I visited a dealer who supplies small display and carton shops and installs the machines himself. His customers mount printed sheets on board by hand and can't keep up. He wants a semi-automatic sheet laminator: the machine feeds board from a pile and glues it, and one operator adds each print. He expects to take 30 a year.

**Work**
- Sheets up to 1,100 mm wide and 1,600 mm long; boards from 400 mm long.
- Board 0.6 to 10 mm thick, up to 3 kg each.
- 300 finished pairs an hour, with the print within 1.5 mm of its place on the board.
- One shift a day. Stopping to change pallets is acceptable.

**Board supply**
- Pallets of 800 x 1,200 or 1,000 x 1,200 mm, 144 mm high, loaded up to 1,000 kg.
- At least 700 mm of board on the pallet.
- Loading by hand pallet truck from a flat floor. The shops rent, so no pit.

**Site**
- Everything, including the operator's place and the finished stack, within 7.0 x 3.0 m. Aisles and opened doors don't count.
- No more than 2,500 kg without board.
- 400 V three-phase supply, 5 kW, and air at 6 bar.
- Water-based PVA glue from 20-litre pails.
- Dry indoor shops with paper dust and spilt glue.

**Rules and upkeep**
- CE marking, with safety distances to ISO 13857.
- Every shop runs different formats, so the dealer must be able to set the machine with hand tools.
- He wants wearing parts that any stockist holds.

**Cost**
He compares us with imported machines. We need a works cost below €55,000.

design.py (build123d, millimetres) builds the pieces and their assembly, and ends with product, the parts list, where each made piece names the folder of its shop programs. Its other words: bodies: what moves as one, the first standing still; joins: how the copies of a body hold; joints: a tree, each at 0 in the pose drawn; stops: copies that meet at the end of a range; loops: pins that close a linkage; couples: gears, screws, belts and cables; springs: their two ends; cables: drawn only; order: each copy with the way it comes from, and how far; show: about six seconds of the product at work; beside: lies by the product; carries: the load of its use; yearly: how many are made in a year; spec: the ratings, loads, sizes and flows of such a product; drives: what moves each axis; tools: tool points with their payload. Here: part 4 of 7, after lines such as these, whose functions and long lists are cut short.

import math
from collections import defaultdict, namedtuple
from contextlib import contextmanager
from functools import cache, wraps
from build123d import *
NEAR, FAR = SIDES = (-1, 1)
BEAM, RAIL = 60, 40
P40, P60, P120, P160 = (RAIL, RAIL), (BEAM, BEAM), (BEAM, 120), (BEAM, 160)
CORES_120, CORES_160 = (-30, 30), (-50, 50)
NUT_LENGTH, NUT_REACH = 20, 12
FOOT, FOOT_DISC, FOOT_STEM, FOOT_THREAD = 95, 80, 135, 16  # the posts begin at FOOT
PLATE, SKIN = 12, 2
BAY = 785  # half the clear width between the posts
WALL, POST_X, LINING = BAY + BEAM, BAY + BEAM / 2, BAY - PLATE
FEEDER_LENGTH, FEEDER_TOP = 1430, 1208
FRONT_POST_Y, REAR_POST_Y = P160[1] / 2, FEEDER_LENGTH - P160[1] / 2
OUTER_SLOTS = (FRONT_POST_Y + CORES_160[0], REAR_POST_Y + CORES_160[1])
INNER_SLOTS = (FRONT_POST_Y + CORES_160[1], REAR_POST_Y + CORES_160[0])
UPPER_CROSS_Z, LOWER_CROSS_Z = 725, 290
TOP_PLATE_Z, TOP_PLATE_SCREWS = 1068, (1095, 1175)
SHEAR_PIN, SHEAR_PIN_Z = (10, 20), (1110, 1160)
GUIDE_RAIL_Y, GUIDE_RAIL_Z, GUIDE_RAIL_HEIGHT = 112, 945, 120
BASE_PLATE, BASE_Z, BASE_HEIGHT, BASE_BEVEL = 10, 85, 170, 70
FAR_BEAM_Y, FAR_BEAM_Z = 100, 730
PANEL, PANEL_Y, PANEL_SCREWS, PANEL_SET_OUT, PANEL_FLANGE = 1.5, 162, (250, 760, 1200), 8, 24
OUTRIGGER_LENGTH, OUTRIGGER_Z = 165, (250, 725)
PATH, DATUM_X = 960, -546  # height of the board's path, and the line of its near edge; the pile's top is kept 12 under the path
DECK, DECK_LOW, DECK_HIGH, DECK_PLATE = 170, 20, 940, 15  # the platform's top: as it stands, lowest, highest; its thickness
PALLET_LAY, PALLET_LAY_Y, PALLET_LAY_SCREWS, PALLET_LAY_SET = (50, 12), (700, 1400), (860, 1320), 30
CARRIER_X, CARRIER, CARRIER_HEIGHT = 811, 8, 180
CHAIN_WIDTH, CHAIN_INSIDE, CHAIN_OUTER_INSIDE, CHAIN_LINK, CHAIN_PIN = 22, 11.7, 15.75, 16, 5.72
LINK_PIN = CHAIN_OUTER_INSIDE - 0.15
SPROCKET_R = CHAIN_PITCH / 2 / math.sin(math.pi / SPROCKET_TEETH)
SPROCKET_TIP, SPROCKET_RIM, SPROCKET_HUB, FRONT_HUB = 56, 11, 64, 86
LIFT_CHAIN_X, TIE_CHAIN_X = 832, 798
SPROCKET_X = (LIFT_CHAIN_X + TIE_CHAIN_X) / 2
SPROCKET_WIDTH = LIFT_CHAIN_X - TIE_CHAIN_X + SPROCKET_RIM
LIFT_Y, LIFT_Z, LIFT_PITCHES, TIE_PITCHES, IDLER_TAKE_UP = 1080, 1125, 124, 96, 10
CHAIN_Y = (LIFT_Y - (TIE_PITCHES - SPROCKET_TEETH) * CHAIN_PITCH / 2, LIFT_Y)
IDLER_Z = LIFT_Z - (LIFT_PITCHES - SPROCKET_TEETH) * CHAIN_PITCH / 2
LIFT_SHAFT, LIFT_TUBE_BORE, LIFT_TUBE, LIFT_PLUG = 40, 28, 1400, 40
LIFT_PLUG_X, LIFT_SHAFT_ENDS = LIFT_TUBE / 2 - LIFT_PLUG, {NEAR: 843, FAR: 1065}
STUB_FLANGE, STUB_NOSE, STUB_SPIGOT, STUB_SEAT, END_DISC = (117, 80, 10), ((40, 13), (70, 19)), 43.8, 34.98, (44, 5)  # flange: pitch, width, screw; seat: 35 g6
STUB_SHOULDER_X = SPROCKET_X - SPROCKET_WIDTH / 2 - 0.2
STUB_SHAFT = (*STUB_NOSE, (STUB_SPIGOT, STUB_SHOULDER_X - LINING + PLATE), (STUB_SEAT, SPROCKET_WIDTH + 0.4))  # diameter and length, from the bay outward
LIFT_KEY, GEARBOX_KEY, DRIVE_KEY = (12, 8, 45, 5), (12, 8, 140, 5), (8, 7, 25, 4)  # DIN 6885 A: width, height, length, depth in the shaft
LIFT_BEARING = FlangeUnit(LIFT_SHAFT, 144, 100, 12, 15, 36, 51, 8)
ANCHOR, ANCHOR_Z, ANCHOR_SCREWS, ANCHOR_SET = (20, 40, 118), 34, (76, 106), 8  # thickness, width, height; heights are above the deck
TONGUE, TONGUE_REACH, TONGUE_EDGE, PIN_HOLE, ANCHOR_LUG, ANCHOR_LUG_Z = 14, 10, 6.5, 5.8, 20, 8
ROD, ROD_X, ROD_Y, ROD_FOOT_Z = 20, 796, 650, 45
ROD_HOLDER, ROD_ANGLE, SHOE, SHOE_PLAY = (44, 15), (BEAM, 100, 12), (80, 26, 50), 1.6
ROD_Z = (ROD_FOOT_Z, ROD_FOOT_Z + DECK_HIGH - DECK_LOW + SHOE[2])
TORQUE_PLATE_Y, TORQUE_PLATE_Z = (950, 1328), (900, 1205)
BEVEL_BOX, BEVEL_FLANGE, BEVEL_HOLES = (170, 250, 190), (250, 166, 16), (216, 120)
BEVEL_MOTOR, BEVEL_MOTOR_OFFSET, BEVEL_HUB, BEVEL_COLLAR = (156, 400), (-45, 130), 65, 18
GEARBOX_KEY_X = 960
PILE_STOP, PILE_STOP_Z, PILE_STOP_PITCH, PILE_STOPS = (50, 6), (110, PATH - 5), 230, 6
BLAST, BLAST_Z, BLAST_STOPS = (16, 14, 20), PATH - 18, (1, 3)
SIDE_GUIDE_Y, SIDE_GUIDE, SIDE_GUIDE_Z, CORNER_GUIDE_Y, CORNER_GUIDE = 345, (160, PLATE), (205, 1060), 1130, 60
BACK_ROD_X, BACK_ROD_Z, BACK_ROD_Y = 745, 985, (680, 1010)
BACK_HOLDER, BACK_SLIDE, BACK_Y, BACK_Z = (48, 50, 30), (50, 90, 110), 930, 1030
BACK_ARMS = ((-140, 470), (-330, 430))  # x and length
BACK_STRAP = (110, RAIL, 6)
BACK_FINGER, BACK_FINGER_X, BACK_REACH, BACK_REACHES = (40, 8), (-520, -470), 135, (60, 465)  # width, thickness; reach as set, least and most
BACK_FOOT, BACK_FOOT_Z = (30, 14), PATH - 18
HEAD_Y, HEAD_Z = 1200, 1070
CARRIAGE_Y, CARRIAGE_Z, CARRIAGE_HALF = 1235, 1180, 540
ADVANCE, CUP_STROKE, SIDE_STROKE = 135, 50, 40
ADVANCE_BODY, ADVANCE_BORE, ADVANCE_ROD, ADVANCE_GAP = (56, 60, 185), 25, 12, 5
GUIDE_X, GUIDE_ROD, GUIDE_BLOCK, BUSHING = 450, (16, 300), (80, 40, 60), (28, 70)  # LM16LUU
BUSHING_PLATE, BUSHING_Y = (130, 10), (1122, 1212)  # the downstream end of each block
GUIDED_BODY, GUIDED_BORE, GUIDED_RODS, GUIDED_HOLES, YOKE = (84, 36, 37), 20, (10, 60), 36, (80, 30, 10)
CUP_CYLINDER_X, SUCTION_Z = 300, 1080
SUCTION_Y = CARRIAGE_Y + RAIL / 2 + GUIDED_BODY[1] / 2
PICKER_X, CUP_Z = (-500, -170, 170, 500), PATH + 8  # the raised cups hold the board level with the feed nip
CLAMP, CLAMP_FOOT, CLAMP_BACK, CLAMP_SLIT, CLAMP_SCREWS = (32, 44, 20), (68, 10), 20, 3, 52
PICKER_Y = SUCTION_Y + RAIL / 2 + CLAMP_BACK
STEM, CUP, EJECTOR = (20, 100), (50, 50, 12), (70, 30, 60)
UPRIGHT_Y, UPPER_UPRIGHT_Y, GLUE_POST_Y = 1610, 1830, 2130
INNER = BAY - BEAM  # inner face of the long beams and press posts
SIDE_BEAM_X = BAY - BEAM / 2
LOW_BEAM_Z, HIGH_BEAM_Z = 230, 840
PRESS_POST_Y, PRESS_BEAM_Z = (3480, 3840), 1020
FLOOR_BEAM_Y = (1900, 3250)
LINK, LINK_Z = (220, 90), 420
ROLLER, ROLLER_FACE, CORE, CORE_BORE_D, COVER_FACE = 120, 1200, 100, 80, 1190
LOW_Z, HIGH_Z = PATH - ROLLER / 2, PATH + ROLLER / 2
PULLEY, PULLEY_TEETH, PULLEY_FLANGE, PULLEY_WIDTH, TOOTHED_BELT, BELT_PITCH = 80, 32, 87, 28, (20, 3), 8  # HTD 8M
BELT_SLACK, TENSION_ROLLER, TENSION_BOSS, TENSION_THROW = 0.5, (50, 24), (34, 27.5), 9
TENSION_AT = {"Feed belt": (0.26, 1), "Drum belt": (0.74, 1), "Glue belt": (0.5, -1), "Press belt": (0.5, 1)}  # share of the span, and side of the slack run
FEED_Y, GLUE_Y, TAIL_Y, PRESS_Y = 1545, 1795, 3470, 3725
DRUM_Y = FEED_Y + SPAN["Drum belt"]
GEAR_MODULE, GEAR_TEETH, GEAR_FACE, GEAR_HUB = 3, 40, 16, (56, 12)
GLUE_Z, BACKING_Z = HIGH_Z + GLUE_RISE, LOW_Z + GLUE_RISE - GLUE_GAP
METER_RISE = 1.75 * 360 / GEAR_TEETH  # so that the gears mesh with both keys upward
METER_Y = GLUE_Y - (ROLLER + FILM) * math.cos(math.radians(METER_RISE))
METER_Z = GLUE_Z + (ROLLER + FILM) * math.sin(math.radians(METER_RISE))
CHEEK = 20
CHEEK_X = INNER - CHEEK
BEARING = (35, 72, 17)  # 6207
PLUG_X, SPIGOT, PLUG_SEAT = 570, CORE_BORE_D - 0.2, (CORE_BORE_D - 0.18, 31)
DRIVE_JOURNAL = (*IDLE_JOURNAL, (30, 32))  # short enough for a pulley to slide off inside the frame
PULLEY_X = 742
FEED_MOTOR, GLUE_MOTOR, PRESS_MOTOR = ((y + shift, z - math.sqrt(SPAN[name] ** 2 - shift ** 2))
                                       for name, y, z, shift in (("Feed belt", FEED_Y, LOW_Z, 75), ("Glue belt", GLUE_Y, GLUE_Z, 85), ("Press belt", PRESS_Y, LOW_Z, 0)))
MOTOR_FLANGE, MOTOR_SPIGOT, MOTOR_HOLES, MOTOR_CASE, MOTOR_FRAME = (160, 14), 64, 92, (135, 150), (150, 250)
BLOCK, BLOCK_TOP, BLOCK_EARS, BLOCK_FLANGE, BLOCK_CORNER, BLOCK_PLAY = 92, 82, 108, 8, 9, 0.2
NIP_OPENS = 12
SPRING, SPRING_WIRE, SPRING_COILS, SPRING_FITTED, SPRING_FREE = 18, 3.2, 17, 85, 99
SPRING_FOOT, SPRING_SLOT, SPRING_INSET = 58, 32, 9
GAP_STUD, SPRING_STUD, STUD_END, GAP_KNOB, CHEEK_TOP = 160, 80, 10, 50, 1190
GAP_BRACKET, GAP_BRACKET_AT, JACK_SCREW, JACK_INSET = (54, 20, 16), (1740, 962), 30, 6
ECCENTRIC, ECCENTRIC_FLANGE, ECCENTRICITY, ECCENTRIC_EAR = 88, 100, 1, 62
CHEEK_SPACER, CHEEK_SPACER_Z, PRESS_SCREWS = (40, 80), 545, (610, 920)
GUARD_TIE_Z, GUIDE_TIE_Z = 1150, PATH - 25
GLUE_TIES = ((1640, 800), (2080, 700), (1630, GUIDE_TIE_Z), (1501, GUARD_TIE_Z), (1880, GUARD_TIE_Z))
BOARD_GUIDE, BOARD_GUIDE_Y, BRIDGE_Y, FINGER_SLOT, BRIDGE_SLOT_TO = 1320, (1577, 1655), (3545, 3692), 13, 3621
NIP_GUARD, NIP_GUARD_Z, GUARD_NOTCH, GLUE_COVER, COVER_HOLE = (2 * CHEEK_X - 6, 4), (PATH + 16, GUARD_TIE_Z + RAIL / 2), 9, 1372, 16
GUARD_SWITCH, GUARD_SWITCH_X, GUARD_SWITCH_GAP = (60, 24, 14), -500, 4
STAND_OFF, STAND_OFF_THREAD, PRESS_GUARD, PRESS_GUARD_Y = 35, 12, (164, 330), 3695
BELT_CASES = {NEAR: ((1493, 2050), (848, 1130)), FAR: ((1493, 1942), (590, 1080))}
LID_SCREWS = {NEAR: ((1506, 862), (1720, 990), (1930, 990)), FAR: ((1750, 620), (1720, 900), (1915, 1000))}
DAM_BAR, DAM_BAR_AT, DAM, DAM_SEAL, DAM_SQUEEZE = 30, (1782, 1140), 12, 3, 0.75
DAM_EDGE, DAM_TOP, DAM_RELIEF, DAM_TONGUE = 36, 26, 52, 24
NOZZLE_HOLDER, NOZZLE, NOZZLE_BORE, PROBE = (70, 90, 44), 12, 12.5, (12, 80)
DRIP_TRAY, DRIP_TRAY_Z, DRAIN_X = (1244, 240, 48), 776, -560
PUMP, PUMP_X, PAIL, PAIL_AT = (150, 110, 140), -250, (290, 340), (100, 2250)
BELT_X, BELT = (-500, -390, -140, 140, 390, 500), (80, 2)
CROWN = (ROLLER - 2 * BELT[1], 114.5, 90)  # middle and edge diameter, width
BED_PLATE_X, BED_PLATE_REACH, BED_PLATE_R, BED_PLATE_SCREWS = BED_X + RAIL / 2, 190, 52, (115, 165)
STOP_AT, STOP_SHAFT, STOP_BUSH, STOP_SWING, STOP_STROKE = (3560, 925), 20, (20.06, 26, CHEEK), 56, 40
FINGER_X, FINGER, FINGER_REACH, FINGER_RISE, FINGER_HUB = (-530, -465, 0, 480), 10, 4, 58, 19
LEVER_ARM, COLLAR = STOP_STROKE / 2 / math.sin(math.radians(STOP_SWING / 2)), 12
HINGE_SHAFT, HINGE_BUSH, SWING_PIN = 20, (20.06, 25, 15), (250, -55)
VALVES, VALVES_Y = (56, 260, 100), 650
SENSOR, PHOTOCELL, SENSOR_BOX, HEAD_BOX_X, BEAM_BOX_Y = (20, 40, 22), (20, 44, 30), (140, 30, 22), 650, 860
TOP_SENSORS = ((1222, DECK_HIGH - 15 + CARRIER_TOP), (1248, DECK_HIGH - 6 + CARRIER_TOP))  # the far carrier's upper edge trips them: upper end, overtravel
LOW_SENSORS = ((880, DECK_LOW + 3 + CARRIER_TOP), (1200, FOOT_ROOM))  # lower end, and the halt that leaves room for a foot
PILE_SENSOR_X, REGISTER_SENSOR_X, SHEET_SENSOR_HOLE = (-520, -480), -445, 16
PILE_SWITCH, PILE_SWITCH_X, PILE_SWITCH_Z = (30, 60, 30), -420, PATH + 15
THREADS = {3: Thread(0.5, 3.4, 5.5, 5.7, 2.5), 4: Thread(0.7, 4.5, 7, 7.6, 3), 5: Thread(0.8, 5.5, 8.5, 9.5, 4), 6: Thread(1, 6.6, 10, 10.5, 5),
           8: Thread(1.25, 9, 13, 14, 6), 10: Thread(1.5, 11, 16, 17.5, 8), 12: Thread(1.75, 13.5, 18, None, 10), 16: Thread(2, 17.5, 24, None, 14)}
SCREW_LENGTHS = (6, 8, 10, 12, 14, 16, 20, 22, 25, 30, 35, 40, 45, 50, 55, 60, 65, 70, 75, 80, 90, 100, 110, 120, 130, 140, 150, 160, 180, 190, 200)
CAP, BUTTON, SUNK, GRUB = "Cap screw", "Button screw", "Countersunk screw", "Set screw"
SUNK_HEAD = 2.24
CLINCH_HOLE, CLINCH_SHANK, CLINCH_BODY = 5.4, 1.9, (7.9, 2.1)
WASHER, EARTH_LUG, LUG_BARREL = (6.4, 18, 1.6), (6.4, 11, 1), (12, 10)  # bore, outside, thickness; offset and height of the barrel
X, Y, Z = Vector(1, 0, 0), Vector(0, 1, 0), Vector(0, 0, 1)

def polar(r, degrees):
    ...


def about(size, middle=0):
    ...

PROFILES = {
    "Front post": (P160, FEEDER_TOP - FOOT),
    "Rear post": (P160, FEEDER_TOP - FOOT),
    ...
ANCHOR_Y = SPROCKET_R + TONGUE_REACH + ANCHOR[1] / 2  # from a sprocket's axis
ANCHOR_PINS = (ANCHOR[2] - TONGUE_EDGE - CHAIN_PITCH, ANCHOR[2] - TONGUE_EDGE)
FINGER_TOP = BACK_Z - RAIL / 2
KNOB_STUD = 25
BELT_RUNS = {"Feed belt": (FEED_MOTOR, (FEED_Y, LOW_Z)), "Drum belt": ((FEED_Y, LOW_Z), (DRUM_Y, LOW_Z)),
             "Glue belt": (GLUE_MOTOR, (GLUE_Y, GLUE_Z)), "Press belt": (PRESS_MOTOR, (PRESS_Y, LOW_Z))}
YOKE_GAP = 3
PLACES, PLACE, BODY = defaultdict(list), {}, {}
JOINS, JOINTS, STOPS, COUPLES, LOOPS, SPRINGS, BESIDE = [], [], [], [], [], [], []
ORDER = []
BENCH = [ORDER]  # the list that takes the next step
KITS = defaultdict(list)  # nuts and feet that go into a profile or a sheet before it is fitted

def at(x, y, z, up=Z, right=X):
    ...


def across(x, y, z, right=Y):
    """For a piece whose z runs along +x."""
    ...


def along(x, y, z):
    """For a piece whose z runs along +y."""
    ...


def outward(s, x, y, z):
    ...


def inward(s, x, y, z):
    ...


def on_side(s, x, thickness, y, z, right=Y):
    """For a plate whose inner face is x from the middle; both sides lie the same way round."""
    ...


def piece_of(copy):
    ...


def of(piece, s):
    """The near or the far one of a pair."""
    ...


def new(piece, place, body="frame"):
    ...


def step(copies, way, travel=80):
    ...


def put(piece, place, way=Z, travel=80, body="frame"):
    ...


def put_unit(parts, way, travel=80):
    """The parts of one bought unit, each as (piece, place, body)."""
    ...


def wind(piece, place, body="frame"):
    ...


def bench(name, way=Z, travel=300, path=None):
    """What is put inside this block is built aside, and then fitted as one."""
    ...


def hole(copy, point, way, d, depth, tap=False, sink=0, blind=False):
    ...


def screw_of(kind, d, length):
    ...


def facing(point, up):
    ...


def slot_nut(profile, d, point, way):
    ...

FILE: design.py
def bolt(kind, d, heads, way, stack, into=None, wall=None, engage=None, nuts_from=None, room_behind=5):
    """Screws with their holes. They pass the (copy, thickness) of stack, where None is an opening that is there already, and end in a profile's slot or core,
    in a tapped wall of that thickness, in a clinch nut if the wall is thinner than they are, in a blind tapped hole, or in a nut."""
    grip = sum(t for _, t in stack)
    profile = into and piece_of(into) in PROFILES
    core = profile and abs(Plane(PLACE[into]).z_dir.dot(way)) > 0.9
    clinched = wall and wall < d
    if wall or profile and not core:
        room = wall + CLINCH_BODY[1] * clinched if wall else NUT_REACH
        length = max(next(n for n in SCREW_LENGTHS if n >= grip + d), *(n for n in SCREW_LENGTHS if n <= grip + room))
    else:
        length = next(n for n in SCREW_LENGTHS if n >= grip + (engage or (2 if core else 1.5) * d))
    body, screws = BODY[into or next(copy for copy, _ in stack[::-1] if copy)], []
    for head in map(Vector, heads):
        point = head
        for k, (copy, t) in enumerate(stack):
            if copy:
                hole(copy, point, way, THREADS[d].clearance, t, sink=SUNK_HEAD * d * (kind == SUNK and k == 0))
            point += way * t
        if not into:
            BENCH[-1].append({"put": [new("Large nut" if d == 8 else "Nut", facing(point, way), body)], "path": [list(way * 3 * d), list(nuts_from)]})
        elif profile and not core:
            slot_nut(into, d, point, way)
        elif clinched:
            hole(into, point, way, CLINCH_HOLE, wall)
            nut = new("Clinch nut", facing(point + way * wall, way), body)
            KITS[into].append(step([nut], way, 10))
            join(nut, into, "press")
        else:
            hole(into, point, way, d, wall or math.ceil(length - grip + 2 * THREADS[d].pitch), True, blind=not (wall or core))
        screws.append(new(screw_of(kind, d, length), facing(head, -way), body))
    BENCH[-1].append(step(screws, -way, length + room_behind))


def set_screw(hub, d, tip, way, wall):
    """Its tip bears on a shaft, through a wall of that thickness."""
    length = [n for n in SCREW_LENGTHS if n <= min(wall, 16)][-1]
    hole(hub, Vector(tip) - way * wall, way, d, wall + 3, True)
    put(screw_of(GRUB, d, length), facing(Vector(tip) - way * length, -way), -way, wall + 5, BODY[hub])


def join(a, b, how):
    JOINS.append([a, b, how])


def joint(name, kind, on, point, axis, span=None, **more):
    JOINTS.append({"name": name, "type": kind, "on": on, "moves": name, "at": list(point), "axis": list(axis), **({"range": list(span)} if span else {}), **more})


def stops(name, span, *pairs):
    STOPS.extend({"joint": name, "at": value, "between": list(pair)} for value, pair in zip(span, pairs))


def post(piece, x, y, core):
    """A post on a levelling foot, which is screwed into the core at that offset and locked by a nut."""
    copy = put(piece, at(x, y, FOOT, Z, math.copysign(1, core) * X))
    hole(copy, (x, y + core, FOOT), Z, FOOT_THREAD, FOOT_STEM - FOOT + 10, True, blind=True)
    KITS[copy] += [step([], Z, PROFILES[piece][1] + NUT_LENGTH), step([new("Foot nut", at(x, y + core, FOOT - 8))], -Z, 20),
                   step([new("Levelling foot", at(x, y + core, 0))], -Z, 60)]
    return copy


def keyed(piece, place, key, d, radius, way, body, shift=(0, 0)):
    """A key in its seat, and the hub pushed over it with its set screw started; shift places hub and screw along the shaft."""
    plane = Plane(place)
    put("Lift key" if key == LIFT_KEY else "Drive key", place * Pos(0, d / 2 - key[3], 0), Z, 20, body)
    with bench(f"{piece.lower()} {len(PLACES[piece]) + 1}", way):
        hub = put(piece, place * Pos(Z=shift[0]), body=body)
        set_screw(hub, 8 if key == LIFT_KEY else 6, plane.origin + plane.x_dir * d / 2 + plane.z_dir * shift[1], -plane.x_dir, radius - d / 2)
    return hub


def toward(x, start, end):
    """For a belt or chain, from one (y, z) wheel to the other."""
    return across(x, *start, Vector(0, end[0] - start[0], end[1] - start[1]).normalized())


def with_kits(steps, groups):
    """Turns every piece that carries nuts or a foot into a small group of its own."""
    for entry in steps:
        copy = entry.get("put", [""])[0]
        if KITS.get(copy):
            name = f"{copy} with its nuts".lower()
            groups.append({"group": name, "steps": [{"put": [copy]}, *(kit for kit in KITS[copy] if kit["put"])]})
            entry = {**entry, "put": [f"@{name}"]}
        yield {**entry, "steps": list(with_kits(entry["steps"], groups))} if "group" in entry else entry


def assembly_order():
    groups = []
    steps = list(with_kits(ORDER, groups))
    return groups + steps


# ---------------------------------------------------------------- Feeder

def feeder_frame():
    for s in SIDES:
        post("Front post", s * POST_X, FRONT_POST_Y, CORES_160[0])
        post("Rear post", s * POST_X, REAR_POST_Y, CORES_160[1])
        for z in OUTRIGGER_Z:
            arm = put("Outrigger", along(s * POST_X, -OUTRIGGER_LENGTH, z), -Y)
            bolt(CAP, 12, [(s * POST_X, P160[1], z + c) for c in CORES_120], -Y, [(of("Front post", s), P160[1])], arm, engage=20)
        base = put("Base plate", on_side(s, WALL, BASE_PLATE, 0, BASE_Z), s * X)
        for piece, outer, inner in zip(("Front post", "Rear post"), OUTER_SLOTS, INNER_SLOTS):
            heads = [(s * (WALL + BASE_PLATE), outer, BASE_Z + BASE_HEIGHT - 35), (s * (WALL + BASE_PLATE), inner, BASE_Z + 40)]
            bolt(BUTTON, 8, heads, -s * X, [(base, BASE_PLATE)], of(piece, s))
    beams = []
    for piece, z, cores in (("Lower cross beam", LOWER_CROSS_Z, CORES_160), ("Upper cross beam", UPPER_CROSS_Z, CORES_120)):
        beams.append(put(piece, across(-WALL, FEEDER_LENGTH + BEAM / 2, z), Y))
        for s in SIDES:
            bolt(CAP, 8, [(s * POST_X, FEEDER_LENGTH + BEAM, z + c) for c in cores], -Y, [(beams[-1], BEAM)], of("Rear post", s))
    face = FEEDER_LENGTH - PILE_STOP[1]
    for k in range(PILE_STOPS):
        x = (k - (PILE_STOPS - 1) / 2) * PILE_STOP_PITCH
        strip = put("Pile stop", at(x, FEEDER_LENGTH, PILE_STOP_Z[0], -Y), -Y)
        for beam, z in zip(beams, (LOWER_CROSS_Z + CORES_160[0], UPPER_CROSS_Z + CORES_120[1])):
            bolt(SUNK, 6, [(x, face, z)], Y, [(strip, PILE_STOP[1])], beam)
        hole(strip, (x, face, BLAST_Z), Y, 6, PILE_STOP[1], True)
        if k in BLAST_STOPS:
            put("Blast nozzle", at(x, FEEDER_LENGTH, BLAST_Z, Y), Y, 20)


def chain_anchor(s, y):
    """The levelling screw carries the platform; the two screws in the carrier's slots then lock the anchor."""
    body, face, middle = "pile lift", CARRIER_X + CARRIER, y + ANCHOR_Y
    block = put("Chain anchor" if s == FAR else "Near chain anchor", at(s * face, y + SPROCKET_R, DECK + ANCHOR_Z), s * X, body=body)
    stack = [(f"Anchor lug-{len(PLACES['Connecting link']) // 2 + 1}", ANCHOR_LUG), (None, ANCHOR_Z - ANCHOR_LUG_Z - ANCHOR_LUG)]
    bolt(CAP, 8, [(s * LIFT_CHAIN_X, middle, DECK + ANCHOR_LUG_Z)], Z, stack, block)
    bolt(CAP, 10, [(s * CARRIER_X, middle, DECK + z) for z in ANCHOR_SCREWS], s * X, [(None, CARRIER)], block, ANCHOR[0])
    for z in ANCHOR_PINS:
        put("Connecting link", across(s * LIFT_CHAIN_X - LINK_PIN / 2, y + SPROCKET_R, DECK + ANCHOR_Z + z), s * X, 20, body)


def platform():
    body, underside = "pile lift", DECK - DECK_PLATE
    for s in SIDES:
        base, outside = of("Base plate", s), s * (WALL + BASE_PLATE)
        for y in CHAIN_Y:
            name = f"idler {len(PLACES['Idler boss']) + 1}"
            place = outward(s, LIFT_CHAIN_X, y, IDLER_Z)
            boss, _ = put_unit([("Idler boss", place), ("Idler sprocket", place, name)], -s * X)
            bolt(CAP, 12, [(outside, y, IDLER_Z)], -s * X, [(None, BASE_PLATE)], boss, WALL - LIFT_CHAIN_X + CHAIN_WIDTH / 2)
            joint(name, "hinge", "frame", place.position, X)
        z = ROD_Z[0] - ROD_ANGLE[2]
        with bench(f"guide rod {s}", -s * X, 100):
            foot = put("Rod foot", at(s * WALL, ROD_Y, z, s * Y, -s * X))
            guide = put("Guide rod", at(s * ROD_X, ROD_Y, ROD_Z[0]))
            bolt(CAP, 8, [(s * ROD_X, ROD_Y, z)], Z, [(foot, ROD_ANGLE[2])], guide)
        bolt(BUTTON, 8, [(outside, y, BASE_Z + 25) for y in about(22, ROD_Y)], -s * X, [(base, BASE_PLATE)], foot, ROD_ANGLE[2])
    with bench("platform", Z, FEEDER_TOP):
        deck = put("Deck", at(0, 0, underside), body=body)
        for s in SIDES:
            strip = put("Tab strip", at(0, 0, underside if s == FAR else DECK, s * Z, s * X), s * X, body=body)
            join(strip, deck, "weld")  # double-V butt weld, ground flush
            carrier = put("Carrier", on_side(s, CARRIER_X, CARRIER, 0, underside), s * X, body=body)
            join(carrier, strip, "weld")  # fillet welds on the tabs
            for y in CHAIN_Y:
                lug = put("Anchor lug", at(s * (CARRIER_X + CARRIER + ANCHOR[0] / 2), y + ANCHOR_Y, DECK + ANCHOR_LUG_Z, Z, s * X), s * X, body=body)
                join(lug, carrier, "weld")  # fillet welds down both sides
        for s in SIDES:
            carrier, z = of("Carrier", s), DECK + ROD_Z[0] - DECK_LOW
            shoe = put("Guide shoe", at(s * CARRIER_X, ROD_Y, z, Z, s * Y), Z, 200, body)
            bolt(CAP, 6, [(s * (CARRIER_X + CARRIER), y, z + SHOE[2] / 2) for y in about(54, ROD_Y)], -s * X, [(carrier, CARRIER)], shoe)
            for y in CHAIN_Y:
                chain_anchor(s, y)
        edge = DATUM_X - SIDE_STROKE / 2
        put("Pallet lay", at(edge, 0, DECK), body=body)
        bolt(CAP, 12, [(edge - (PALLET_LAY[0] + PALLET_LAY_SET) / 2, y, DECK + PALLET_LAY[1]) for y in PALLET_LAY_SCREWS], -Z, [(None, PALLET_LAY[1])], deck, DECK_PLATE)
    span = (DECK_LOW - DECK, DECK_HIGH - DECK)
    joint(body, "slide", "frame", (0, ROD_Y, DECK), Z, span)
    stops(body, span, ("Guide shoe-1", "Rod foot-1"), ("Guide shoe-1", "Rod cap-1"))


def feeder_linings():
    for s in SIDES:
        face = s * LINING
        rail = put("Guide rail", on_side(s, LINING, PLATE, GUIDE_RAIL_Y, GUIDE_RAIL_Z), -s * X)
        for piece, inner in zip(("Front post", "Rear post"), INNER_SLOTS):
            bolt(BUTTON, 8, [(face, inner, z) for z in about(80, GUIDE_RAIL_Z + GUIDE_RAIL_HEIGHT / 2)], s * X, [(rail, PLATE)], of(piece, s))
        z = ROD_Z[1] + ROD_HOLDER[1] / 2
        cap = put("Rod cap", outward(s, BAY, ROD_Y, z), s * X)
        bolt(SUNK, 6, [(face, y, z) for y in about(28, ROD_Y)], s * X, [(rail, PLATE)], cap, 2 * (ROD_X - BAY))
        bolt(BUTTON, 8, [(s * ROD_X, ROD_Y, ROD_Z[1] + ROD_HOLDER[1])], -Z, [(cap, ROD_HOLDER[1])], of("Guide rod", s))
        for piece, y, apart in (("Side guide", SIDE_GUIDE_Y, 100), ("Corner guide", CORNER_GUIDE_Y, 0)):
            guide = put(piece, on_side(s, LINING - SIDE_GUIDE[1], SIDE_GUIDE[1], y, SIDE_GUIDE_Z[0]), -s * X)
            heads = [(face - s * SIDE_GUIDE[1], u, z) for u, z in zip(about(apart, y), about(60, GUIDE_RAIL_Z + GUIDE_RAIL_HEIGHT / 2))]
            bolt(SUNK, 6, heads, s * X, [(guide, SIDE_GUIDE[1])], rail, PLATE)


def back_finger(x, cross):
    body, y, underside = BODY[cross], BACK_Y + BACK_REACH, FINGER_TOP - BACK_FINGER[1]
    name, span = f"back foot {len(PLACES['Back foot']) + 1}", (0, FINGER_TOP - HINGE_BUSH[2] - BACK_FOOT_Z - BACK_FOOT[1])
    with bench(name, -Z, 100):
        finger = put("Back finger", at(x, y, underside), body=body)
        bush = put("Hinge bush", at(x, y, FINGER_TOP - HINGE_BUSH[2]), Z, 30, body)
        join(bush, finger, "press")
        foot = put("Back foot", at(x, y, BACK_FOOT_Z), -Z, 100, name)
        collar = put("Shaft collar", at(x, y, FINGER_TOP, Z, Y), Z, 30, name)
        set_screw(collar, 6, (x, y - STOP_SHAFT / 2, FINGER_TOP + COLLAR / 2), Y, FINGER_HUB - STOP_SHAFT / 2)
    bolt(BUTTON, 8, [(x, BACK_Y, underside)], Z, [(None, BACK_FINGER[1])], cross)
    joint(name, "slide", body, (x, y, FINGER_TOP), Z, span, holds_by="load")
    stops(name, span, (collar, bush), (foot, bush))


def back_guide():
    body, half = "back guide", BACK_ROD_X - BACK_SLIDE[0] / 2
    holders = []
    with bench(body):
        cross = put("Back bar", across(-half, BACK_Y, BACK_Z), body=body)
        for piece, (x, length) in zip(("Long arm", "Short arm"), BACK_ARMS):
            arm = put(piece, along(x, BACK_Y - RAIL / 2 - length, BACK_Z), -Y, body=body)
            bolt(BUTTON, 8, [(x, BACK_Y + RAIL / 2, BACK_Z)], -Y, [(cross, RAIL)], arm)
        for x in BACK_FINGER_X:
            back_finger(x, cross)
        for s in SIDES:
            x = s * BACK_ROD_X
            slide = put("Back slide", at(x, BACK_Y + s * BACK_SLIDE[2] / 2, BACK_ROD_Z, -s * Y, s * X), s * X, body=body)
            bolt(SUNK, 8, [(x + s * BACK_SLIDE[0] / 2, BACK_Y, BACK_Z)], -s * X, [(slide, BACK_SLIDE[0])], cross)
            top = BACK_Z + RAIL / 2 + BACK_STRAP[2]
            tie = [(put("Back strap", at(x + s * BACK_SLIDE[0] / 2, BACK_Y, BACK_Z + RAIL / 2, Z, s * X), body=body), BACK_STRAP[2])]
            bolt(BUTTON, 6, [(x, y, top) for y in about(24, BACK_Y)], -Z, tie, slide)
            bolt(BUTTON, 8, [(s * (half - RAIL), BACK_Y, top)], -Z, tie, cross)
            guide = put("Back rod", along(x, BACK_ROD_Y[0], BACK_ROD_Z), -Y, 400)
            hole(slide, (s * half, BACK_Y, BACK_ROD_Z), s * X, 8, BACK_SLIDE[0] / 2 - ROD / 4, True)
            knob = put("Star knob", facing((x - s * (ROD / 2 + KNOB_STUD), BACK_Y, BACK_ROD_Z), -s * X), -s * X, 30, body)
            for way, y in zip(SIDES, BACK_ROD_Y):
                place = at(s * (LINING - BACK_HOLDER[0] / 2), y, BACK_ROD_Z, way * Y, s * X)
                holders.append((s, y + way * BACK_HOLDER[2] / 2, put("Back rod holder", place, way * Y)))
                bolt(CAP, 8, [(x, y + way * BACK_HOLDER[2], BACK_ROD_Z)], -way * Y, [(holders[-1][2], BACK_HOLDER[2])], guide)
    for s, y, holder in holders:
        bolt(CAP, 6, [(s * (LINING - BACK_HOLDER[0]), y, z) for z in about(32, BACK_ROD_Z)], s * X, [(holder, BACK_HOLDER[0])], of("Guide rail", s), PLATE)
    span = [y - BACK_Y - way * BACK_SLIDE[2] / 2 for way, y in zip(SIDES, BACK_ROD_Y)]
    joint(body, "slide", "frame", (0, BACK_Y, BACK_ROD_Z), Y, span, holds_by=[knob, guide])
    stops(body, span, ("Back slide-1", "Back rod holder-1"), ("Back slide-1", "Back rod holder-2"))


def lift_bearing(s):
    """It slides on over the shaft's end, and its top plate after it."""
    size, y, travel = LIFT_BEARING, CHAIN_Y[1], LIFT_SHAFT_ENDS[s] - LIFT_TUBE / 2
    place = inward(s, LINING, y, LIFT_Z)
    housing, insert = put_unit([("Lift bearing housing", place), ("Lift bearing insert", place, "lift shaft")], s * X, travel)
    plate = put("Top plate", on_side(s, LINING, PLATE, 0, TOP_PLATE_Z), s * X, travel)
    bolt(CAP, size.screw, [(s * (LINING - size.flange), u, LIFT_Z) for u in about(size.pitch, y)], s * X, [(housing, size.flange)], plate, PLATE)
    set_screw(insert, size.set_screw, (s * (LINING - (size.height + size.insert) / 2), y, LIFT_Z + size.bore / 2), -Z, size.bore / 4)
    return plate


def front_sprocket(s, plate):
    """It turns on two bearings, on a stub shaft that is bolted to the top plate."""
    body, y, face = "near stub" if s == NEAR else "far stub", CHAIN_Y[0], LINING - PLATE
    with bench(f"stub shaft {s}", -s * X, 150):
        shaft = put("Stub shaft", outward(s, face - sum(length for _, length in STUB_NOSE), y, LIFT_Z))
        flange = put("Stub flange", outward(s, face, y, LIFT_Z), s * X, 100)
        join(flange, shaft, "weld")  # fillet round the collar
    bolt(CAP, STUB_FLANGE[2], [(s * face, u, LIFT_Z) for u in about(STUB_FLANGE[0], y)], s * X, [(flange, PLATE)], plate, PLATE)
    with bench(f"front sprocket {s}", s * X, 80):
        sprocket = put("Front sprocket", outward(s, SPROCKET_X, y, LIFT_Z), body=body)
        for end in SIDES:
            outer, _ = bearing(s, y, LIFT_Z, "frame", body, SPROCKET_X + (end * (SPROCKET_WIDTH - BEARING[2]) - BEARING[2]) / 2, end * s * X)
            join(outer, sprocket, "press")
    x = STUB_SHOULDER_X + STUB_SHAFT[-1][1]
    bolt(SUNK, 6, [(s * (x + END_DISC[1]), y, LIFT_Z)], -s * X, [(put("End disc", outward(s, x, y, LIFT_Z), s * X, 20), END_DISC[1])], shaft)
    joint(body, "hinge", "frame", (s * SPROCKET_X, y, LIFT_Z), X)
    return sprocket


def fix_top_plate(s, plate):
    """Screws hold it to the posts; it is then drilled through with them and pinned."""
    face = s * LINING
    for piece, outer, inner in zip(("Front post", "Rear post"), OUTER_SLOTS, INNER_SLOTS):
        leg, middle = of(piece, s), (outer + inner) / 2
        bolt(BUTTON, 8, [(face, y, z) for y, z in ((outer, TOP_PLATE_SCREWS[0]), (outer, TOP_PLATE_SCREWS[1]), (inner, TOP_PLATE_SCREWS[1]))], s * X, [(plate, PLATE)], leg)
        for z in SHEAR_PIN_Z:
            hole(plate, (face, middle, z), s * X, SHEAR_PIN[0], PLATE)
            hole(leg, (s * BAY, middle, z), s * X, SHEAR_PIN[0], BEAM)
            pin = put("Shear pin", outward(s, LINING, middle, z), -s * X, 30)
            for seat in (plate, leg):
                join(pin, seat, "press")


def lift_drive():
    front, rear = CHAIN_Y
    plates, wheels = [], []
    with bench("lift head", Z, 250):
        tube = put("Lift tube", across(-LIFT_TUBE / 2, rear, LIFT_Z), body="lift shaft")
        for s, piece in zip(SIDES, ("Near shaft end", "Far shaft end")):
            join(put(piece, outward(s, LIFT_PLUG_X, rear, LIFT_Z), s * X, body="lift shaft"), tube, "weld")  # full-penetration bevel weld, ground flush
        for s in SIDES:
            plates.append(lift_bearing(s))
            wheels.append([front_sprocket(s, plates[-1]), keyed("Double sprocket", outward(s, SPROCKET_X, rear, LIFT_Z), LIFT_KEY, LIFT_SHAFT, SPROCKET_HUB / 2, s * X, "lift shaft")])
    joint("lift shaft", "hinge", "frame", (0, rear, LIFT_Z), X)
    for s, plate, tops in zip(SIDES, plates, wheels):
        fix_top_plate(s, plate)
        chain = wind("Tie chain", toward(s * TIE_CHAIN_X, (front, LIFT_Z), (rear, LIFT_Z)))
        COUPLES.append({"follows": BODY[tops[0]], "drive": "lift shaft", "between": tops[::-1], "belt": chain})
        for y, top in zip(CHAIN_Y, tops):
            chain = wind("Lift chain", toward(s * LIFT_CHAIN_X, (y, IDLER_Z), (y, LIFT_Z)))
            k = len(PLACES["Lift chain"])
            COUPLES.append({"follows": f"idler {k}", "drive": BODY[top], "between": [top, f"Idler sprocket-{k}"], "belt": chain})
    COUPLES.insert(0, {"follows": "lift shaft", "drive": "pile lift", "ratio": math.degrees(1 / SPROCKET_R), "between": [tops[1], "Chain anchor-2"], "belt": chain})


def sensor_box(place, profile):
    up = Plane(place).z_dir
    heads = [(place * Pos(u, 0, SENSOR_BOX[2])).position for u in about(SENSOR_BOX[0] - 16)]
    bolt(CAP, 6, heads, -up, [(put("Sensor box", place, up), SENSOR_BOX[2])], profile)


def lift_motor():
    rear, face = CHAIN_Y[1], WALL + PLATE
    beam = put("Far beam", along(WALL + BEAM / 2, FAR_BEAM_Y, FAR_BEAM_Z), X)
    for piece, y in zip(("Front post", "Rear post"), INNER_SLOTS):
        bolt(CAP, 8, [(WALL + BEAM, y, FAR_BEAM_Z + c) for c in CORES_160], -X, [(beam, BEAM)], of(piece, FAR))
    underside = FAR_BEAM_Z - P160[1] / 2
    valves = put("Valve terminal", at(WALL + BEAM / 2, VALVES_Y, underside), X)
    bolt(CAP, 6, [(WALL + BEAM / 2, y, underside - VALVES[2]) for y in about(VALVES[1] - 30, VALVES_Y)], Z, [(valves, VALVES[2])], beam)
    sensor_box(across(WALL + BEAM, BEAM_BOX_Y, FAR_BEAM_Z + CORES_160[0]), beam)
    with bench("torque plate", X, 250):
        plate = put("Torque plate", across(WALL, rear, LIFT_Z))
        for y, z in TOP_SENSORS:
            bolt(CAP, 5, [(face, y, z)], -X, [(plate, PLATE)], put("Limit sensor", inward(FAR, WALL, y, z), -X))
    bolt(CAP, 8, [(face, INNER_SLOTS[1], z) for z in (TORQUE_PLATE_Z[0] + 25, sum(TORQUE_PLATE_Z) / 2, TORQUE_PLATE_Z[1] - 25)], -X, [(plate, PLATE)], "Rear post-2")
    put("Gearbox key", across(GEARBOX_KEY_X, rear, LIFT_Z + LIFT_SHAFT / 2 - GEARBOX_KEY[3]), Z, 20, "lift shaft")
    place = across(face, rear, LIFT_Z)
    motor, output = put_unit([("Lift gear motor", place), ("Lift motor output", place, "lift shaft")], X, 250)
    set_screw(output, 8, (face + BEVEL_BOX[2] + BEVEL_COLLAR / 2, rear - LIFT_SHAFT / 2, LIFT_Z), Y, (BEVEL_HUB - LIFT_SHAFT) / 2)
    heads = [(face + BEVEL_FLANGE[2], y, z) for y in about(BEVEL_HOLES[0], rear) for z in about(BEVEL_HOLES[1], LIFT_Z)]
    bolt(CAP, 10, heads, -X, [(motor, BEVEL_FLANGE[2])], plate, PLATE)
    for y, z in LOW_SENSORS:
        bolt(CAP, 5, [(WALL + BASE_PLATE, y, z)], -X, [("Base plate-2", BASE_PLATE)], put("Limit sensor", inward(FAR, WALL, y, z), Z, 100))


def picker(x, suction_bar):
    body, stem_z = "cup lift", CUP_Z + CUP[1]
    with bench(f"picker {len(PLACES['Picker stem']) + 1}", Y):
        clamp = put("Stem clamp", at(x, PICKER_Y, SUCTION_Z - CLAMP[2] / 2), body=body)
        stem = put("Picker stem", at(x, PICKER_Y, stem_z), body=body)
        jaw = (CLAMP[0] - CLAMP_SLIT) / 2
        bolt(CAP, 5, [(x - CLAMP[0] / 2, PICKER_Y + CLAMP[1] - CLAMP_BACK - 7, SUCTION_Z)], X, [(clamp, jaw), (None, CLAMP_SLIT)], clamp, jaw)
        join(clamp, stem, "clamp")
        put_unit([("Suction cup", at(x, PICKER_Y, stem_z), body), ("Cup lip", at(x, PICKER_Y, CUP_Z), body)], -Z, 20)
        put("Ejector", at(x, PICKER_Y, stem_z + STEM[1]), Z, 20, body)
    bolt(CAP, 6, [(u, PICKER_Y - CLAMP_BACK + CLAMP_FOOT[1], SUCTION_Z) for u in about(CLAMP_SCREWS, x)], -Y, [(clamp, CLAMP_FOOT[1])], suction_bar)


def suction_carriage():
    top, rear = HEAD_Z + P160[1] / 2, CARRIAGE_Y - RAIL / 2
    front = rear + RAIL
    with bench("suction carriage"):
        head = put("Head beam", across(-LINING, HEAD_Y, HEAD_Z))
        rods = []
        for s in SIDES:
            x = s * GUIDE_X
            plate = (put("Bushing plate", at(x, HEAD_Y, top)), BUSHING_PLATE[1])
            bolt(CAP, 8, [(u, HEAD_Y, top + plate[1]) for u in about(BUSHING_PLATE[0] - 24, x)], -Z, [plate], head)
            for y, hold in zip(BUSHING_Y, (([], *plate), ([plate], head, None))):
                with bench(f"bushing block {len(PLACES['Bushing block']) + 1}"):
                    block = put("Bushing block", along(x, y - GUIDE_BLOCK[2], CARRIAGE_Z))
                    join(put("Ball bushing", along(x, y - BUSHING[1], CARRIAGE_Z), -Y), block, "glue")  # retaining compound
                heads = [(u, y + HEAD_Y - BUSHING_Y[1], CARRIAGE_Z + GUIDE_BLOCK[1] / 2) for u in about(54, x)]
                bolt(CAP, 8, heads, -Z, [(block, GUIDE_BLOCK[1]), *hold[0]], *hold[1:])
            rods.append((x, put("Carriage rod", along(x, rear - GUIDE_ROD[1], CARRIAGE_Z), Y, GUIDE_ROD[1], "cup advance")))
            y, z = HEAD_Y - BEAM / 2, HEAD_Z + CORES_160[0]
            x = PILE_SENSOR_X[s == FAR]
            bolt(CAP, 6, [(x, y - PHOTOCELL[2], z)], Y, [(put("Photocell", at(x, y, z, -Y), -Y), PHOTOCELL[2])], head)
        bolt(CAP, 6, [(PILE_SWITCH_X, y - PILE_SWITCH[2], z)], Y, [(put("Pile switch", at(PILE_SWITCH_X, y, z, -Y), -Y), PILE_SWITCH[2])], head)
        sensor_box(at(HEAD_BOX_X, HEAD_Y, top), head)
        place = along(0, rear - ADVANCE_GAP - ADVANCE_BODY[2], CARRIAGE_Z)
        body, piston = put_unit([("Advance cylinder", place), ("Advance piston", place, "cup advance")], Z)
        bolt(CAP, 6, [(x, HEAD_Y, top + ADVANCE_BODY[1]) for x in about(41)], -Z, [(body, ADVANCE_BODY[1])], head)
        beam = put("Carriage beam", across(-CARRIAGE_HALF, CARRIAGE_Y, CARRIAGE_Z), Y, body="cup advance")
        for x, guide in rods:
            bolt(BUTTON, 8, [(x, front, CARRIAGE_Z)], -Y, [(beam, RAIL)], guide)
        bolt(CAP, 6, [(0, front, CARRIAGE_Z)], -Y, [(beam, RAIL)], piston)
        for s in SIDES:
            place = at(s * CUP_CYLINDER_X, SUCTION_Y, SUCTION_Z + RAIL / 2 + YOKE[2] + YOKE_GAP, -Z)
            cylinder_body, _ = put_unit([("Cup cylinder", place, "cup advance"), ("Cup yoke", place, "cup lift")], Y)
            bolt(CAP, 6, [(x, front + GUIDED_BODY[1], CARRIAGE_Z) for x in about(GUIDED_HOLES, s * CUP_CYLINDER_X)], -Y, [(cylinder_body, GUIDED_BODY[1])], beam)
        suction_bar = put("Suction bar", across(-CARRIAGE_HALF, SUCTION_Y, SUCTION_Z), -Z, body="cup lift")
        for s in SIDES:
            heads = [(x, SUCTION_Y, SUCTION_Z - RAIL / 2) for x in about(GUIDED_HOLES, s * CUP_CYLINDER_X)]
            bolt(CAP, 6, heads, Z, [(suction_bar, RAIL)], of("Cup yoke", s), YOKE[2])
        for x in PICKER_X:
            picker(x, suction_bar)
    for s in SIDES:
        for piece, core in zip(("Guide rail", "Top plate"), CORES_160):
            bolt(CAP, 12, [(s * BAY, HEAD_Y, HEAD_Z + core)], -s * X, [(of(piece, s), PLATE)], head)
    joint("cup advance", "slide", "frame", (0, CARRIAGE_Y, CARRIAGE_Z), Y, (0, ADVANCE))
    stops("cup advance", (0, ADVANCE), *[(piston, body)] * 2)
    joint("cup lift", "slide", "cup advance", (0, SUCTION_Y, SUCTION_Z), Z, (-CUP_STROKE, 0))
    stops("cup lift", (-CUP_STROKE, 0), *[("Cup yoke-1", "Cup cylinder-1")] * 2)


# ---------------------------------------------------------------- Main frame and roller units

def link_screws(s, y, post_piece):
    bolt(CAP, 8, [(s * LINING, y, z) for z in about(50, LINK_Z)], s * X, [(of("Link plate", s), PLATE)], of(post_piece, s), room_behind=50)


def main_frame():
    front, rear = PRESS_POST_Y
    for s in SIDES:
        x = s * SIDE_BEAM_X
        upright = post("Upright", s * POST_X, UPRIGHT_Y, CORES_160[0])
        leg = post("Glue post", s * POST_X, GLUE_POST_Y, CORES_120[1])
        low = put("Low beam", along(x, UPRIGHT_Y - P160[1] / 2, LOW_BEAM_Z), -s * X)
        bolt(CAP, 8, [(s * INNER, UPRIGHT_Y + c, LOW_BEAM_Z + c) for c in CORES_160], s * X, [(low, BEAM)], upright)
        bolt(CAP, 8, [(s * INNER, GLUE_POST_Y + c, LOW_BEAM_Z + h) for c, h in zip(CORES_120, CORES_160)], s * X, [(low, BEAM)], leg)
        high = put("High beam", along(x, GLUE_POST_Y - P120[1] / 2, HIGH_BEAM_Z), -s * X)
        bolt(SUNK, 8, [(s * INNER, GLUE_POST_Y + c, HIGH_BEAM_Z + c) for c in CORES_120], s * X, [(high, BEAM)], leg)
        press = post("Press front post", x, front, CORES_120[0])
        for beam, z, cores in ((low, LOW_BEAM_Z, CORES_160), (high, HIGH_BEAM_Z, CORES_120)):
            bolt(CAP, 12, [(x, front + P120[1] / 2, z + c) for c in cores], -Y, [(press, P120[1])], beam)
        post("Press rear post", x, rear, CORES_120[1])
        put("Link plate", on_side(s, LINING, PLATE, (OUTER_SLOTS[1] + UPRIGHT_Y + CORES_160[0]) / 2, LINK_Z), -s * X)
        link_screws(s, UPRIGHT_Y + CORES_160[0], "Upright")
    for y, piece in (*((y, "Low beam") for y in FLOOR_BEAM_Y), (rear + CORES_120[1], "Press rear post")):
        beam = put("Floor beam", across(-INNER, y, LOW_BEAM_Z), Z, 1000)
        for s in SIDES:
            bolt(CAP, 12, [(s * BAY, y, LOW_BEAM_Z + c) for c in CORES_160], -s * X, [(of(piece, s), BEAM)], beam)
    top = LOW_BEAM_Z + P160[1] / 2
    pump = put("Glue pump", at(PUMP_X, FLOOR_BEAM_Y[0], top))
    bolt(CAP, 8, [(x, FLOOR_BEAM_Y[0], top + 8) for x in about(PUMP[0] + 36, PUMP_X)], -Z, [(pump, 8)], "Floor beam-1")
    BESIDE.append(put("Glue pail", at(*PAIL_AT, 0)))


def roller(name, y, z, journals, tube="Roller core", way=X):
    """A tube with a journal welded into each end, and its cover or pulleys."""
    with bench(name, way, 300):
        core = put(tube, across(-ROLLER_FACE / 2, y, z), body=name)
        ends = [put(f"{kind} journal", outward(s, PLUG_X, y, z), s * X, body=name) for s, kind in zip(SIDES, journals)]
        for end in ends:
            join(end, core, "weld")  # TIG fillet round the collar
        if tube == "Roller core":
            join(put("Roller cover", across(-COVER_FACE / 2, y, z), X, ROLLER_FACE + 200, name), core, "glue")
        for x in BELT_X * (tube == "Drum core"):
            pulley = put("Belt pulley", across(x - CROWN[2] / 2, y, z), X, ROLLER_FACE + 200, name)
            set_screw(pulley, 6, (x, y, z + CORE / 2), -Z, (CROWN[0] - CORE) / 2)
    return ends


def bearing(s, y, z, body, on="frame", x=CHEEK_X, way=X):
    place = outward(s, x, y, z)
    return put_unit([("Outer ring", place, on), ("Inner ring", place, body)], way, 120)


def sprung_block(s, y, z, way, body, gap):
    """A bearing in its sliding block, with the spring that shuts the nip; way is where the roller yields to."""
    with bench(f"{body} block {s}", X, 120):
        block = put("Bearing block", at(s * CHEEK_X, y, z, s * X, way * s * Y), body=gap)
        _, inner = bearing(s, y, z, body, gap, way=-s * X)
        ends = [(s * (CHEEK_X + SPRING_INSET), y, z + way * (SPRING_FOOT + h)) for h in (0, SPRING_FITTED)]
        hole(block, ends[0], -way * Z, 8, STUD_END + 2, True, blind=True)
        if way < 0:
            put("Spring stud", at(*(Vector(ends[0]) + Z * STUD_END), -Z), -Z, 40, gap)
        spring = put("Nip spring", at(*ends[0], way * Z), way * Z, SPRING_FITTED)
    SPRINGS.append({"copy": spring, "from": [gap, list(ends[0])], "to": ["frame", list(ends[1])]})
    return inner


def gap_setting(s, y, plate, gap):
    """The knob bears on the cheek and draws the block up by its stud, from 0 to 12; a thicker board lifts both."""
    x, seat = s * (CHEEK_X + SPRING_INSET), HIGH_Z + SPRING_FOOT
    hole(plate, (x, y, CHEEK_TOP), -Z, THREADS[8].clearance, CHEEK_TOP - seat - SPRING_FITTED)
    put("Gap stud", at(x, y, seat - STUD_END), Z, GAP_STUD, gap)
    put("Gap knob", at(x, y, CHEEK_TOP), Z, GAP_KNOB, gap)
    put("Large nut", at(x, y, CHEEK_TOP + GAP_KNOB / 2), Z, 30, gap)


def stand_offs(s, points, plate, base=None):
    """Spacers in the outer face of a cheek, which may hold a case's base down on it."""
    for point in points:
        if base:
            hole(base, (s * INNER, *point), s * X, THREADS[6].clearance, PANEL)
        hole(plate, (s * INNER, *point), -s * X, 6, CHEEK, True)
    return [(point, put("Stand off", outward(s, INNER + PANEL * bool(base), *point), s * X, 20)) for point in points]


def close_guard(s, piece, place, spacers, x):
    cover = put(piece, place, s * X)
    for point, spacer in spacers:
        bolt(BUTTON, 6, [(s * x, *point)], -s * X, [(cover, PANEL)], spacer, engage=8)


def yielding_roller(name, gap, y, z, way, cheek_copy, block):
    """Its joints: the blocks slide in their windows, and the roller turns in the blocks."""
    joint(gap, "slide", "frame", (0, y, z), way * Z, (0, NIP_OPENS))
    stops(gap, (0, NIP_OPENS), *[(block, cheek_copy)] * 2)
    joint(name, "hinge", gap, (0, y, z), way * X)


def eccentric(s):
    with bench(f"eccentric {s}", X, 120):
        put("Eccentric", outward(s, CHEEK_X, METER_Y, METER_Z + ECCENTRICITY))
        _, inner = bearing(s, METER_Y, METER_Z, "metering roller", way=-s * X)
    return inner


def cheek_tie(y, z):
    return put("Cheek tie", across(-CHEEK_X, y, z), X)


def pulley_on(s, point, body):
    return keyed("Toothed pulley", outward(s, PULLEY_X, *point), DRIVE_KEY, DRIVE_JOURNAL[-1][0], PULLEY / 2, s * X, body)

def belt_drive(piece, s, first, second, plate, case=None):
    """A toothed belt between two pulleys; the second one's joint follows the first's. It is wound on over a flange while its tension roller is out."""
    band = wind(piece, toward(s * PULLEY_X, *BELT_RUNS[piece]))
    COUPLES.append({"follows": BODY[second], "drive": BODY[first], "between": [first, second], "belt": band})
    (share, side), name = TENSION_AT[piece], f"{piece.lower()} tensioner"
    start, end = (Vector(s * (INNER + PANEL * bool(case)), *point) for point in BELT_RUNS[piece])
    away = X.cross(end - start).normalized() * side
    centre = start + (end - start) * share + away * ((PULLEY + TENSION_ROLLER[0]) / 2 + TOOTHED_BELT[1])
    place = at(*centre, s * X, away)
    boss, _ = put_unit([("Tension eccentric", place), ("Tension roller", place, name)], s * X, 40)
    bolt(BUTTON, 8, [centre - away * TENSION_THROW + X * s * TENSION_BOSS[1]], -s * X, [(boss, TENSION_BOSS[1]), *[(case, PANEL)] * bool(case)], plate, CHEEK)
    joint(name, "hinge", "frame", centre, X)


def motor_screws(point):
    return [(INNER, y, z) for y in about(MOTOR_HOLES, point[0]) for z in about(MOTOR_HOLES, point[1])]


def gear_motor(name, point, far_cheek, body, axis):
    place = inward(FAR, CHEEK_X, *point)
    motor, _ = put_unit([(f"{name} gear motor", place), (f"{name} motor output", place, body)], -X)
    bolt(SUNK, 8, motor_screws(point), -X, [(far_cheek, CHEEK)], motor, MOTOR_FLANGE[1])
    joint(body, "hinge", "frame", (CHEEK_X, *point), axis)


def pivot_plate(s):
    with bench(f"pivot plate {s}", X, 200):
        plate = put("Pivot plate", on_side(s, BED_PLATE_X, CHEEK, DRUM_Y, LOW_Z), body="belt table swing")
        join(put("Pivot bush", on_side(s, BED_PLATE_X, CHEEK, DRUM_Y, LOW_Z), X, 30, "belt table swing"), plate, "press")


def glue_cheek(s, piece):
    """With the bracket and jack screw that set the glue nip for the board's thickness; drawn at no opening."""
    (y, z), (width, height, depth) = GAP_BRACKET_AT, GAP_BRACKET
    with bench(piece.lower(), X, 120):
        plate = put(piece, on_side(s, CHEEK_X, CHEEK, GLUE_Y, PATH))
        bracket = put("Gap bracket", at(s * CHEEK_X, y, z, -s * X, Y), -s * X)
        bolt(CAP, 6, [(s * (CHEEK_X - depth), u, z) for u in about(20, y - 5)], s * X, [(bracket, depth)], plate, CHEEK)
        seat = Vector(s * (CHEEK_X - JACK_INSET), y + width / 2 - 10, z + height / 2)
        hole(bracket, seat, -Z, 6, height, True)
        put(screw_of(GRUB, 6, JACK_SCREW), at(seat.X, seat.Y, BACKING_Z + BLOCK / 2 + JACK_SCREW), Z, JACK_SCREW + 5)
        set_screw(bracket, 5, (seat.X - s * 3, seat.Y, z), s * X, depth - JACK_INSET - 3)  # locks it; the brass pad under its tip is left out
    return plate


def clear_sheet(sheet, seats, way, profile):
    """Polycarbonate is screwed on under large washers."""
    for seat in seats:
        put("Large washer", facing(seat, -way), -way, 10, BODY[profile])
    bolt(BUTTON, 6, [Vector(seat) - way * WASHER[2] for seat in seats], way, [(None, WASHER[2]), (sheet, NIP_GUARD[1])], profile)


def nip_guards(ties, points):
    """One on the outer face of each of the last two ties."""
    for end, tie, (y, z) in zip(SIDES, ties[-2:], points[-2:]):
        guard = put("Nip guard", at(0, y + end * (RAIL + NIP_GUARD[1]) / 2 + NIP_GUARD[1] / 2, z, -Y), end * Y, 30)
        clear_sheet(guard, [(x, y + end * (RAIL / 2 + NIP_GUARD[1]), z) for x in (*about(NIP_GUARD[0] - 80), *about(NIP_GUARD[0] / 3))], -end * Y, tie)


def glue_cover(ties):
    (width, height, t), top, y = GUARD_SWITCH, NIP_GUARD_Z[1], GLUE_TIES[-1][0] - RAIL / 2
    switch = put("Guard switch", at(GUARD_SWITCH_X, y, GUARD_TIE_Z, -Y), -Y, 20)
    bolt(BUTTON, 6, [(x, y - t, GUARD_TIE_Z) for x in about(width - 20, GUARD_SWITCH_X)], Y, [(switch, t)], ties[-1])
    y -= t + GUARD_SWITCH_GAP + t / 2
    with bench("glue cover", Z, 100):
        cover = put("Glue cover", at(0, 0, top))
        magnet = put("Guard magnet", at(GUARD_SWITCH_X, y, top - height), -Z, 20)
        bolt(BUTTON, 4, [(x, y, top + NIP_GUARD[1]) for x in about(width - 20, GUARD_SWITCH_X)], -Z, [(cover, NIP_GUARD[1])], magnet)
    for tie, (y, _) in zip(ties[-2:], GLUE_TIES[-2:]):
        clear_sheet(cover, [(x, y, top + NIP_GUARD[1]) for x in about(GLUE_COVER - 200)], -Z, tie)


def guide_on_tie(piece, y, z, way=X):
    with bench(piece.lower(), way):
        tie = cheek_tie(y, z)
        guide = put(piece, at(0, y, z + RAIL / 2))
        bolt(BUTTON, 6, [(x, y, z + RAIL / 2 + SKIN) for x in about(BOARD_GUIDE - RAIL)], -Z, [(guide, SKIN)], tie)
    return tie


def glue_unit():
    fixed = {"feed nip": (FEED_Y, LOW_Z), "glue rollers": (GLUE_Y, GLUE_Z), "sheet belts": (DRUM_Y, LOW_Z)}

    def bearings(s):
        inner = {name: bearing(s, *point, name)[1] for name, point in fixed.items()}
        inner["upper feed roller"] = sprung_block(s, FEED_Y, HIGH_Z, 1, "upper feed roller", "feed gap")
        inner["backing roller"] = sprung_block(s, GLUE_Y, BACKING_Z, -1, "backing roller", "glue gap")
        inner["metering roller"] = eccentric(s)
        return inner

    with bench("glue unit", Z, 1100):
        cheeks = [glue_cheek(NEAR, "Near glue cheek")]
        seated = [bearings(NEAR)]
        pivot_plate(NEAR)
        journals = {"feed nip": roller("feed nip", *fixed["feed nip"], ("Drive", "Drive")),
                    "upper feed roller": roller("upper feed roller", FEED_Y, HIGH_Z, ("Idle", "Idle")),
                    "backing roller": roller("backing roller", GLUE_Y, BACKING_Z, ("Idle", "Idle")),
                    "glue rollers": roller("glue rollers", *fixed["glue rollers"], ("Drive", "Drive"), "Glue roller tube"),
                    "metering roller": roller("metering roller", METER_Y, METER_Z, ("Drive", "Idle"), "Glue roller tube"),
                    "sheet belts": roller("sheet belts", *fixed["sheet belts"], ("Drive", "Idle"), "Drum core")}
        pivot_plate(FAR)
        with bench("drip tray", X):
            ties = [cheek_tie(*GLUE_TIES[0])]
            wall = GLUE_TIES[0][0] + RAIL / 2
            tray = put("Drip tray", at(0, wall + DRIP_TRAY[1] / 2, DRIP_TRAY_Z), Y)
            bolt(BUTTON, 6, [(x, wall + PANEL, GLUE_TIES[0][1]) for x in about(1000)], -Y, [(tray, PANEL)], ties[0])
            panel_operator("Drain", "Gland nut", tray, (DRAIN_X, wall + DRIP_TRAY[1] / 2, DRIP_TRAY_Z + PANEL), Z, t=PANEL)
        ties.append(cheek_tie(*GLUE_TIES[1]))
        ties.append(guide_on_tie("Board guide", *GLUE_TIES[2]))
        with bench("dams", Vector(0, *polar(1, 90 - METER_RISE))):
            y, z = DAM_BAR_AT
            dam_bar = put("Dam bar", across(-CHEEK_X, y, z))
            holder = put("Nozzle holder", at(0, y, z), X, 800)
            set_screw(holder, 6, (0, y + DAM_BAR / 2, z), -Y, (NOZZLE_HOLDER[1] - DAM_BAR) / 2)
            put("Level probe", at(NOZZLE_HOLDER[0] / 4, y - DAM_BAR, z + NOZZLE_HOLDER[2] / 2 - PROBE[1]))
            x = ROLLER_FACE / 2 - DAM_SQUEEZE + DAM_SEAL
            for s in SIDES:
                with bench(f"dam {s}", s * X, 200):
                    dam = put("Glue dam", on_side(s, x, DAM, y, z))
                    join(put("Dam seal", on_side(s, x - DAM_SEAL, DAM_SEAL, y, z), -s * X, 20), dam, "glue")  # self-adhesive
                set_screw(dam, 5, (s * (x + DAM / 2), y + DAM_BAR / 2, z), -Y, DAM_EDGE - DAM_BAR / 2)
        ties += [cheek_tie(*point) for point in GLUE_TIES[3:]]
        seated.append(bearings(FAR))
        cheeks.append(glue_cheek(FAR, "Far glue cheek"))
        for k, (s, plate, inners) in enumerate(zip(SIDES, cheeks, seated)):
            for name, inner in inners.items():
                join(inner, journals[name][k], "press")
            for tie, point in zip((*ties, dam_bar), (*GLUE_TIES, DAM_BAR_AT)):
                bolt(SUNK, 8, [(s * INNER, *point)], -s * X, [(plate, CHEEK)], tie)
            bolt(CAP, 8, [(s * (CHEEK_X - BLOCK_FLANGE), METER_Y, METER_Z + ECCENTRICITY + ECCENTRIC_EAR)], s * X, [(None, BLOCK_FLANGE)], plate, CHEEK)
            gap_setting(s, FEED_Y, plate, "feed gap")
        nip_guards(ties, GLUE_TIES)
        glue_cover(ties)
        gear_motor("Feed", FEED_MOTOR, cheeks[1], "feed motor", -X)
        gear_motor("Roller", GLUE_MOTOR, cheeks[1], "glue motor", X)
        axes = {**fixed, "metering roller": (METER_Y, METER_Z), "feed motor": FEED_MOTOR, "glue motor": GLUE_MOTOR}
        for s, plate, side, names in zip(SIDES, cheeks, ("Near", "Far"), (("feed nip", "sheet belts", "metering roller", "glue rollers"), ("feed nip", "feed motor", "glue rollers", "glue motor"))):
            middle = [sum(span) / 2 for span in BELT_CASES[s]]
            case = put(f"{side} belt case", outward(s, INNER, *middle), s * X)
            for name in names:
                hole(case, (s * INNER, *axes[name]), s * X, DRIVE_JOURNAL[-1][0] + 8, PANEL)
            for head in (*motor_screws(FEED_MOTOR), *motor_screws(GLUE_MOTOR)) * (s == FAR):
                hole(case, head, X, 19, PANEL)
            spacers = stand_offs(s, LID_SCREWS[s], plate, case)
            belt_drive("Drum belt" if s == NEAR else "Feed belt", s, *(pulley_on(s, axes[name], name) for name in names[:2]), plate, case)
            if s == NEAR:
                shift = (-PULLEY_WIDTH / 2, GEAR_FACE + (GEAR_HUB[1] - PULLEY_WIDTH) / 2)
                gears = [keyed("Glue gear", outward(s, PULLEY_X, *axes[name]), DRIVE_KEY, DRIVE_JOURNAL[-1][0], GEAR_HUB[0] / 2, -X, name, shift) for name in names[2:]]
                COUPLES.append({"follows": "metering roller", "drive": "glue rollers", "ratio": -1, "between": gears})
            else:
                belt_drive("Glue belt", s, *(pulley_on(s, axes[name], name) for name in names[2:]), plate, case)
            rim = INNER + PANEL + STAND_OFF
            close_guard(s, f"{side} belt lid", outward(s, rim, *middle), spacers, rim + PANEL)
    for s, plate in zip(SIDES, cheeks):
        y = UPRIGHT_Y + CORES_160[0]
        spacer = put("Cheek spacer", outward(s, INNER, y, CHEEK_SPACER_Z), -Y, 200)
        bolt(CAP, 8, [(s * CHEEK_X, y, z) for z in about(50, CHEEK_SPACER_Z)], s * X, [(plate, CHEEK), (spacer, BEAM)], of("Upright", s))
        bolt(CAP, 8, [(s * CHEEK_X, GLUE_POST_Y - c, HIGH_BEAM_Z + c) for c in CORES_120], s * X, [(plate, CHEEK)], of("High beam", s))
    for name, point in fixed.items():
        joint(name, "hinge", "frame", (0, *point), X if point[1] > PATH else -X)
    joint("metering roller", "hinge", "frame", (0, METER_Y, METER_Z), X)
    yielding_roller("upper feed roller", "feed gap", FEED_Y, HIGH_Z, 1, cheeks[0], "Bearing block-1")
    yielding_roller("backing roller", "glue gap", GLUE_Y, BACKING_Z, -1, cheeks[0], "Bearing block-2")
    COUPLES.append({"follows": "upper feed roller", "drive": "feed nip", "between": ["Roller cover-2", "Roller cover-1"], "friction": True})
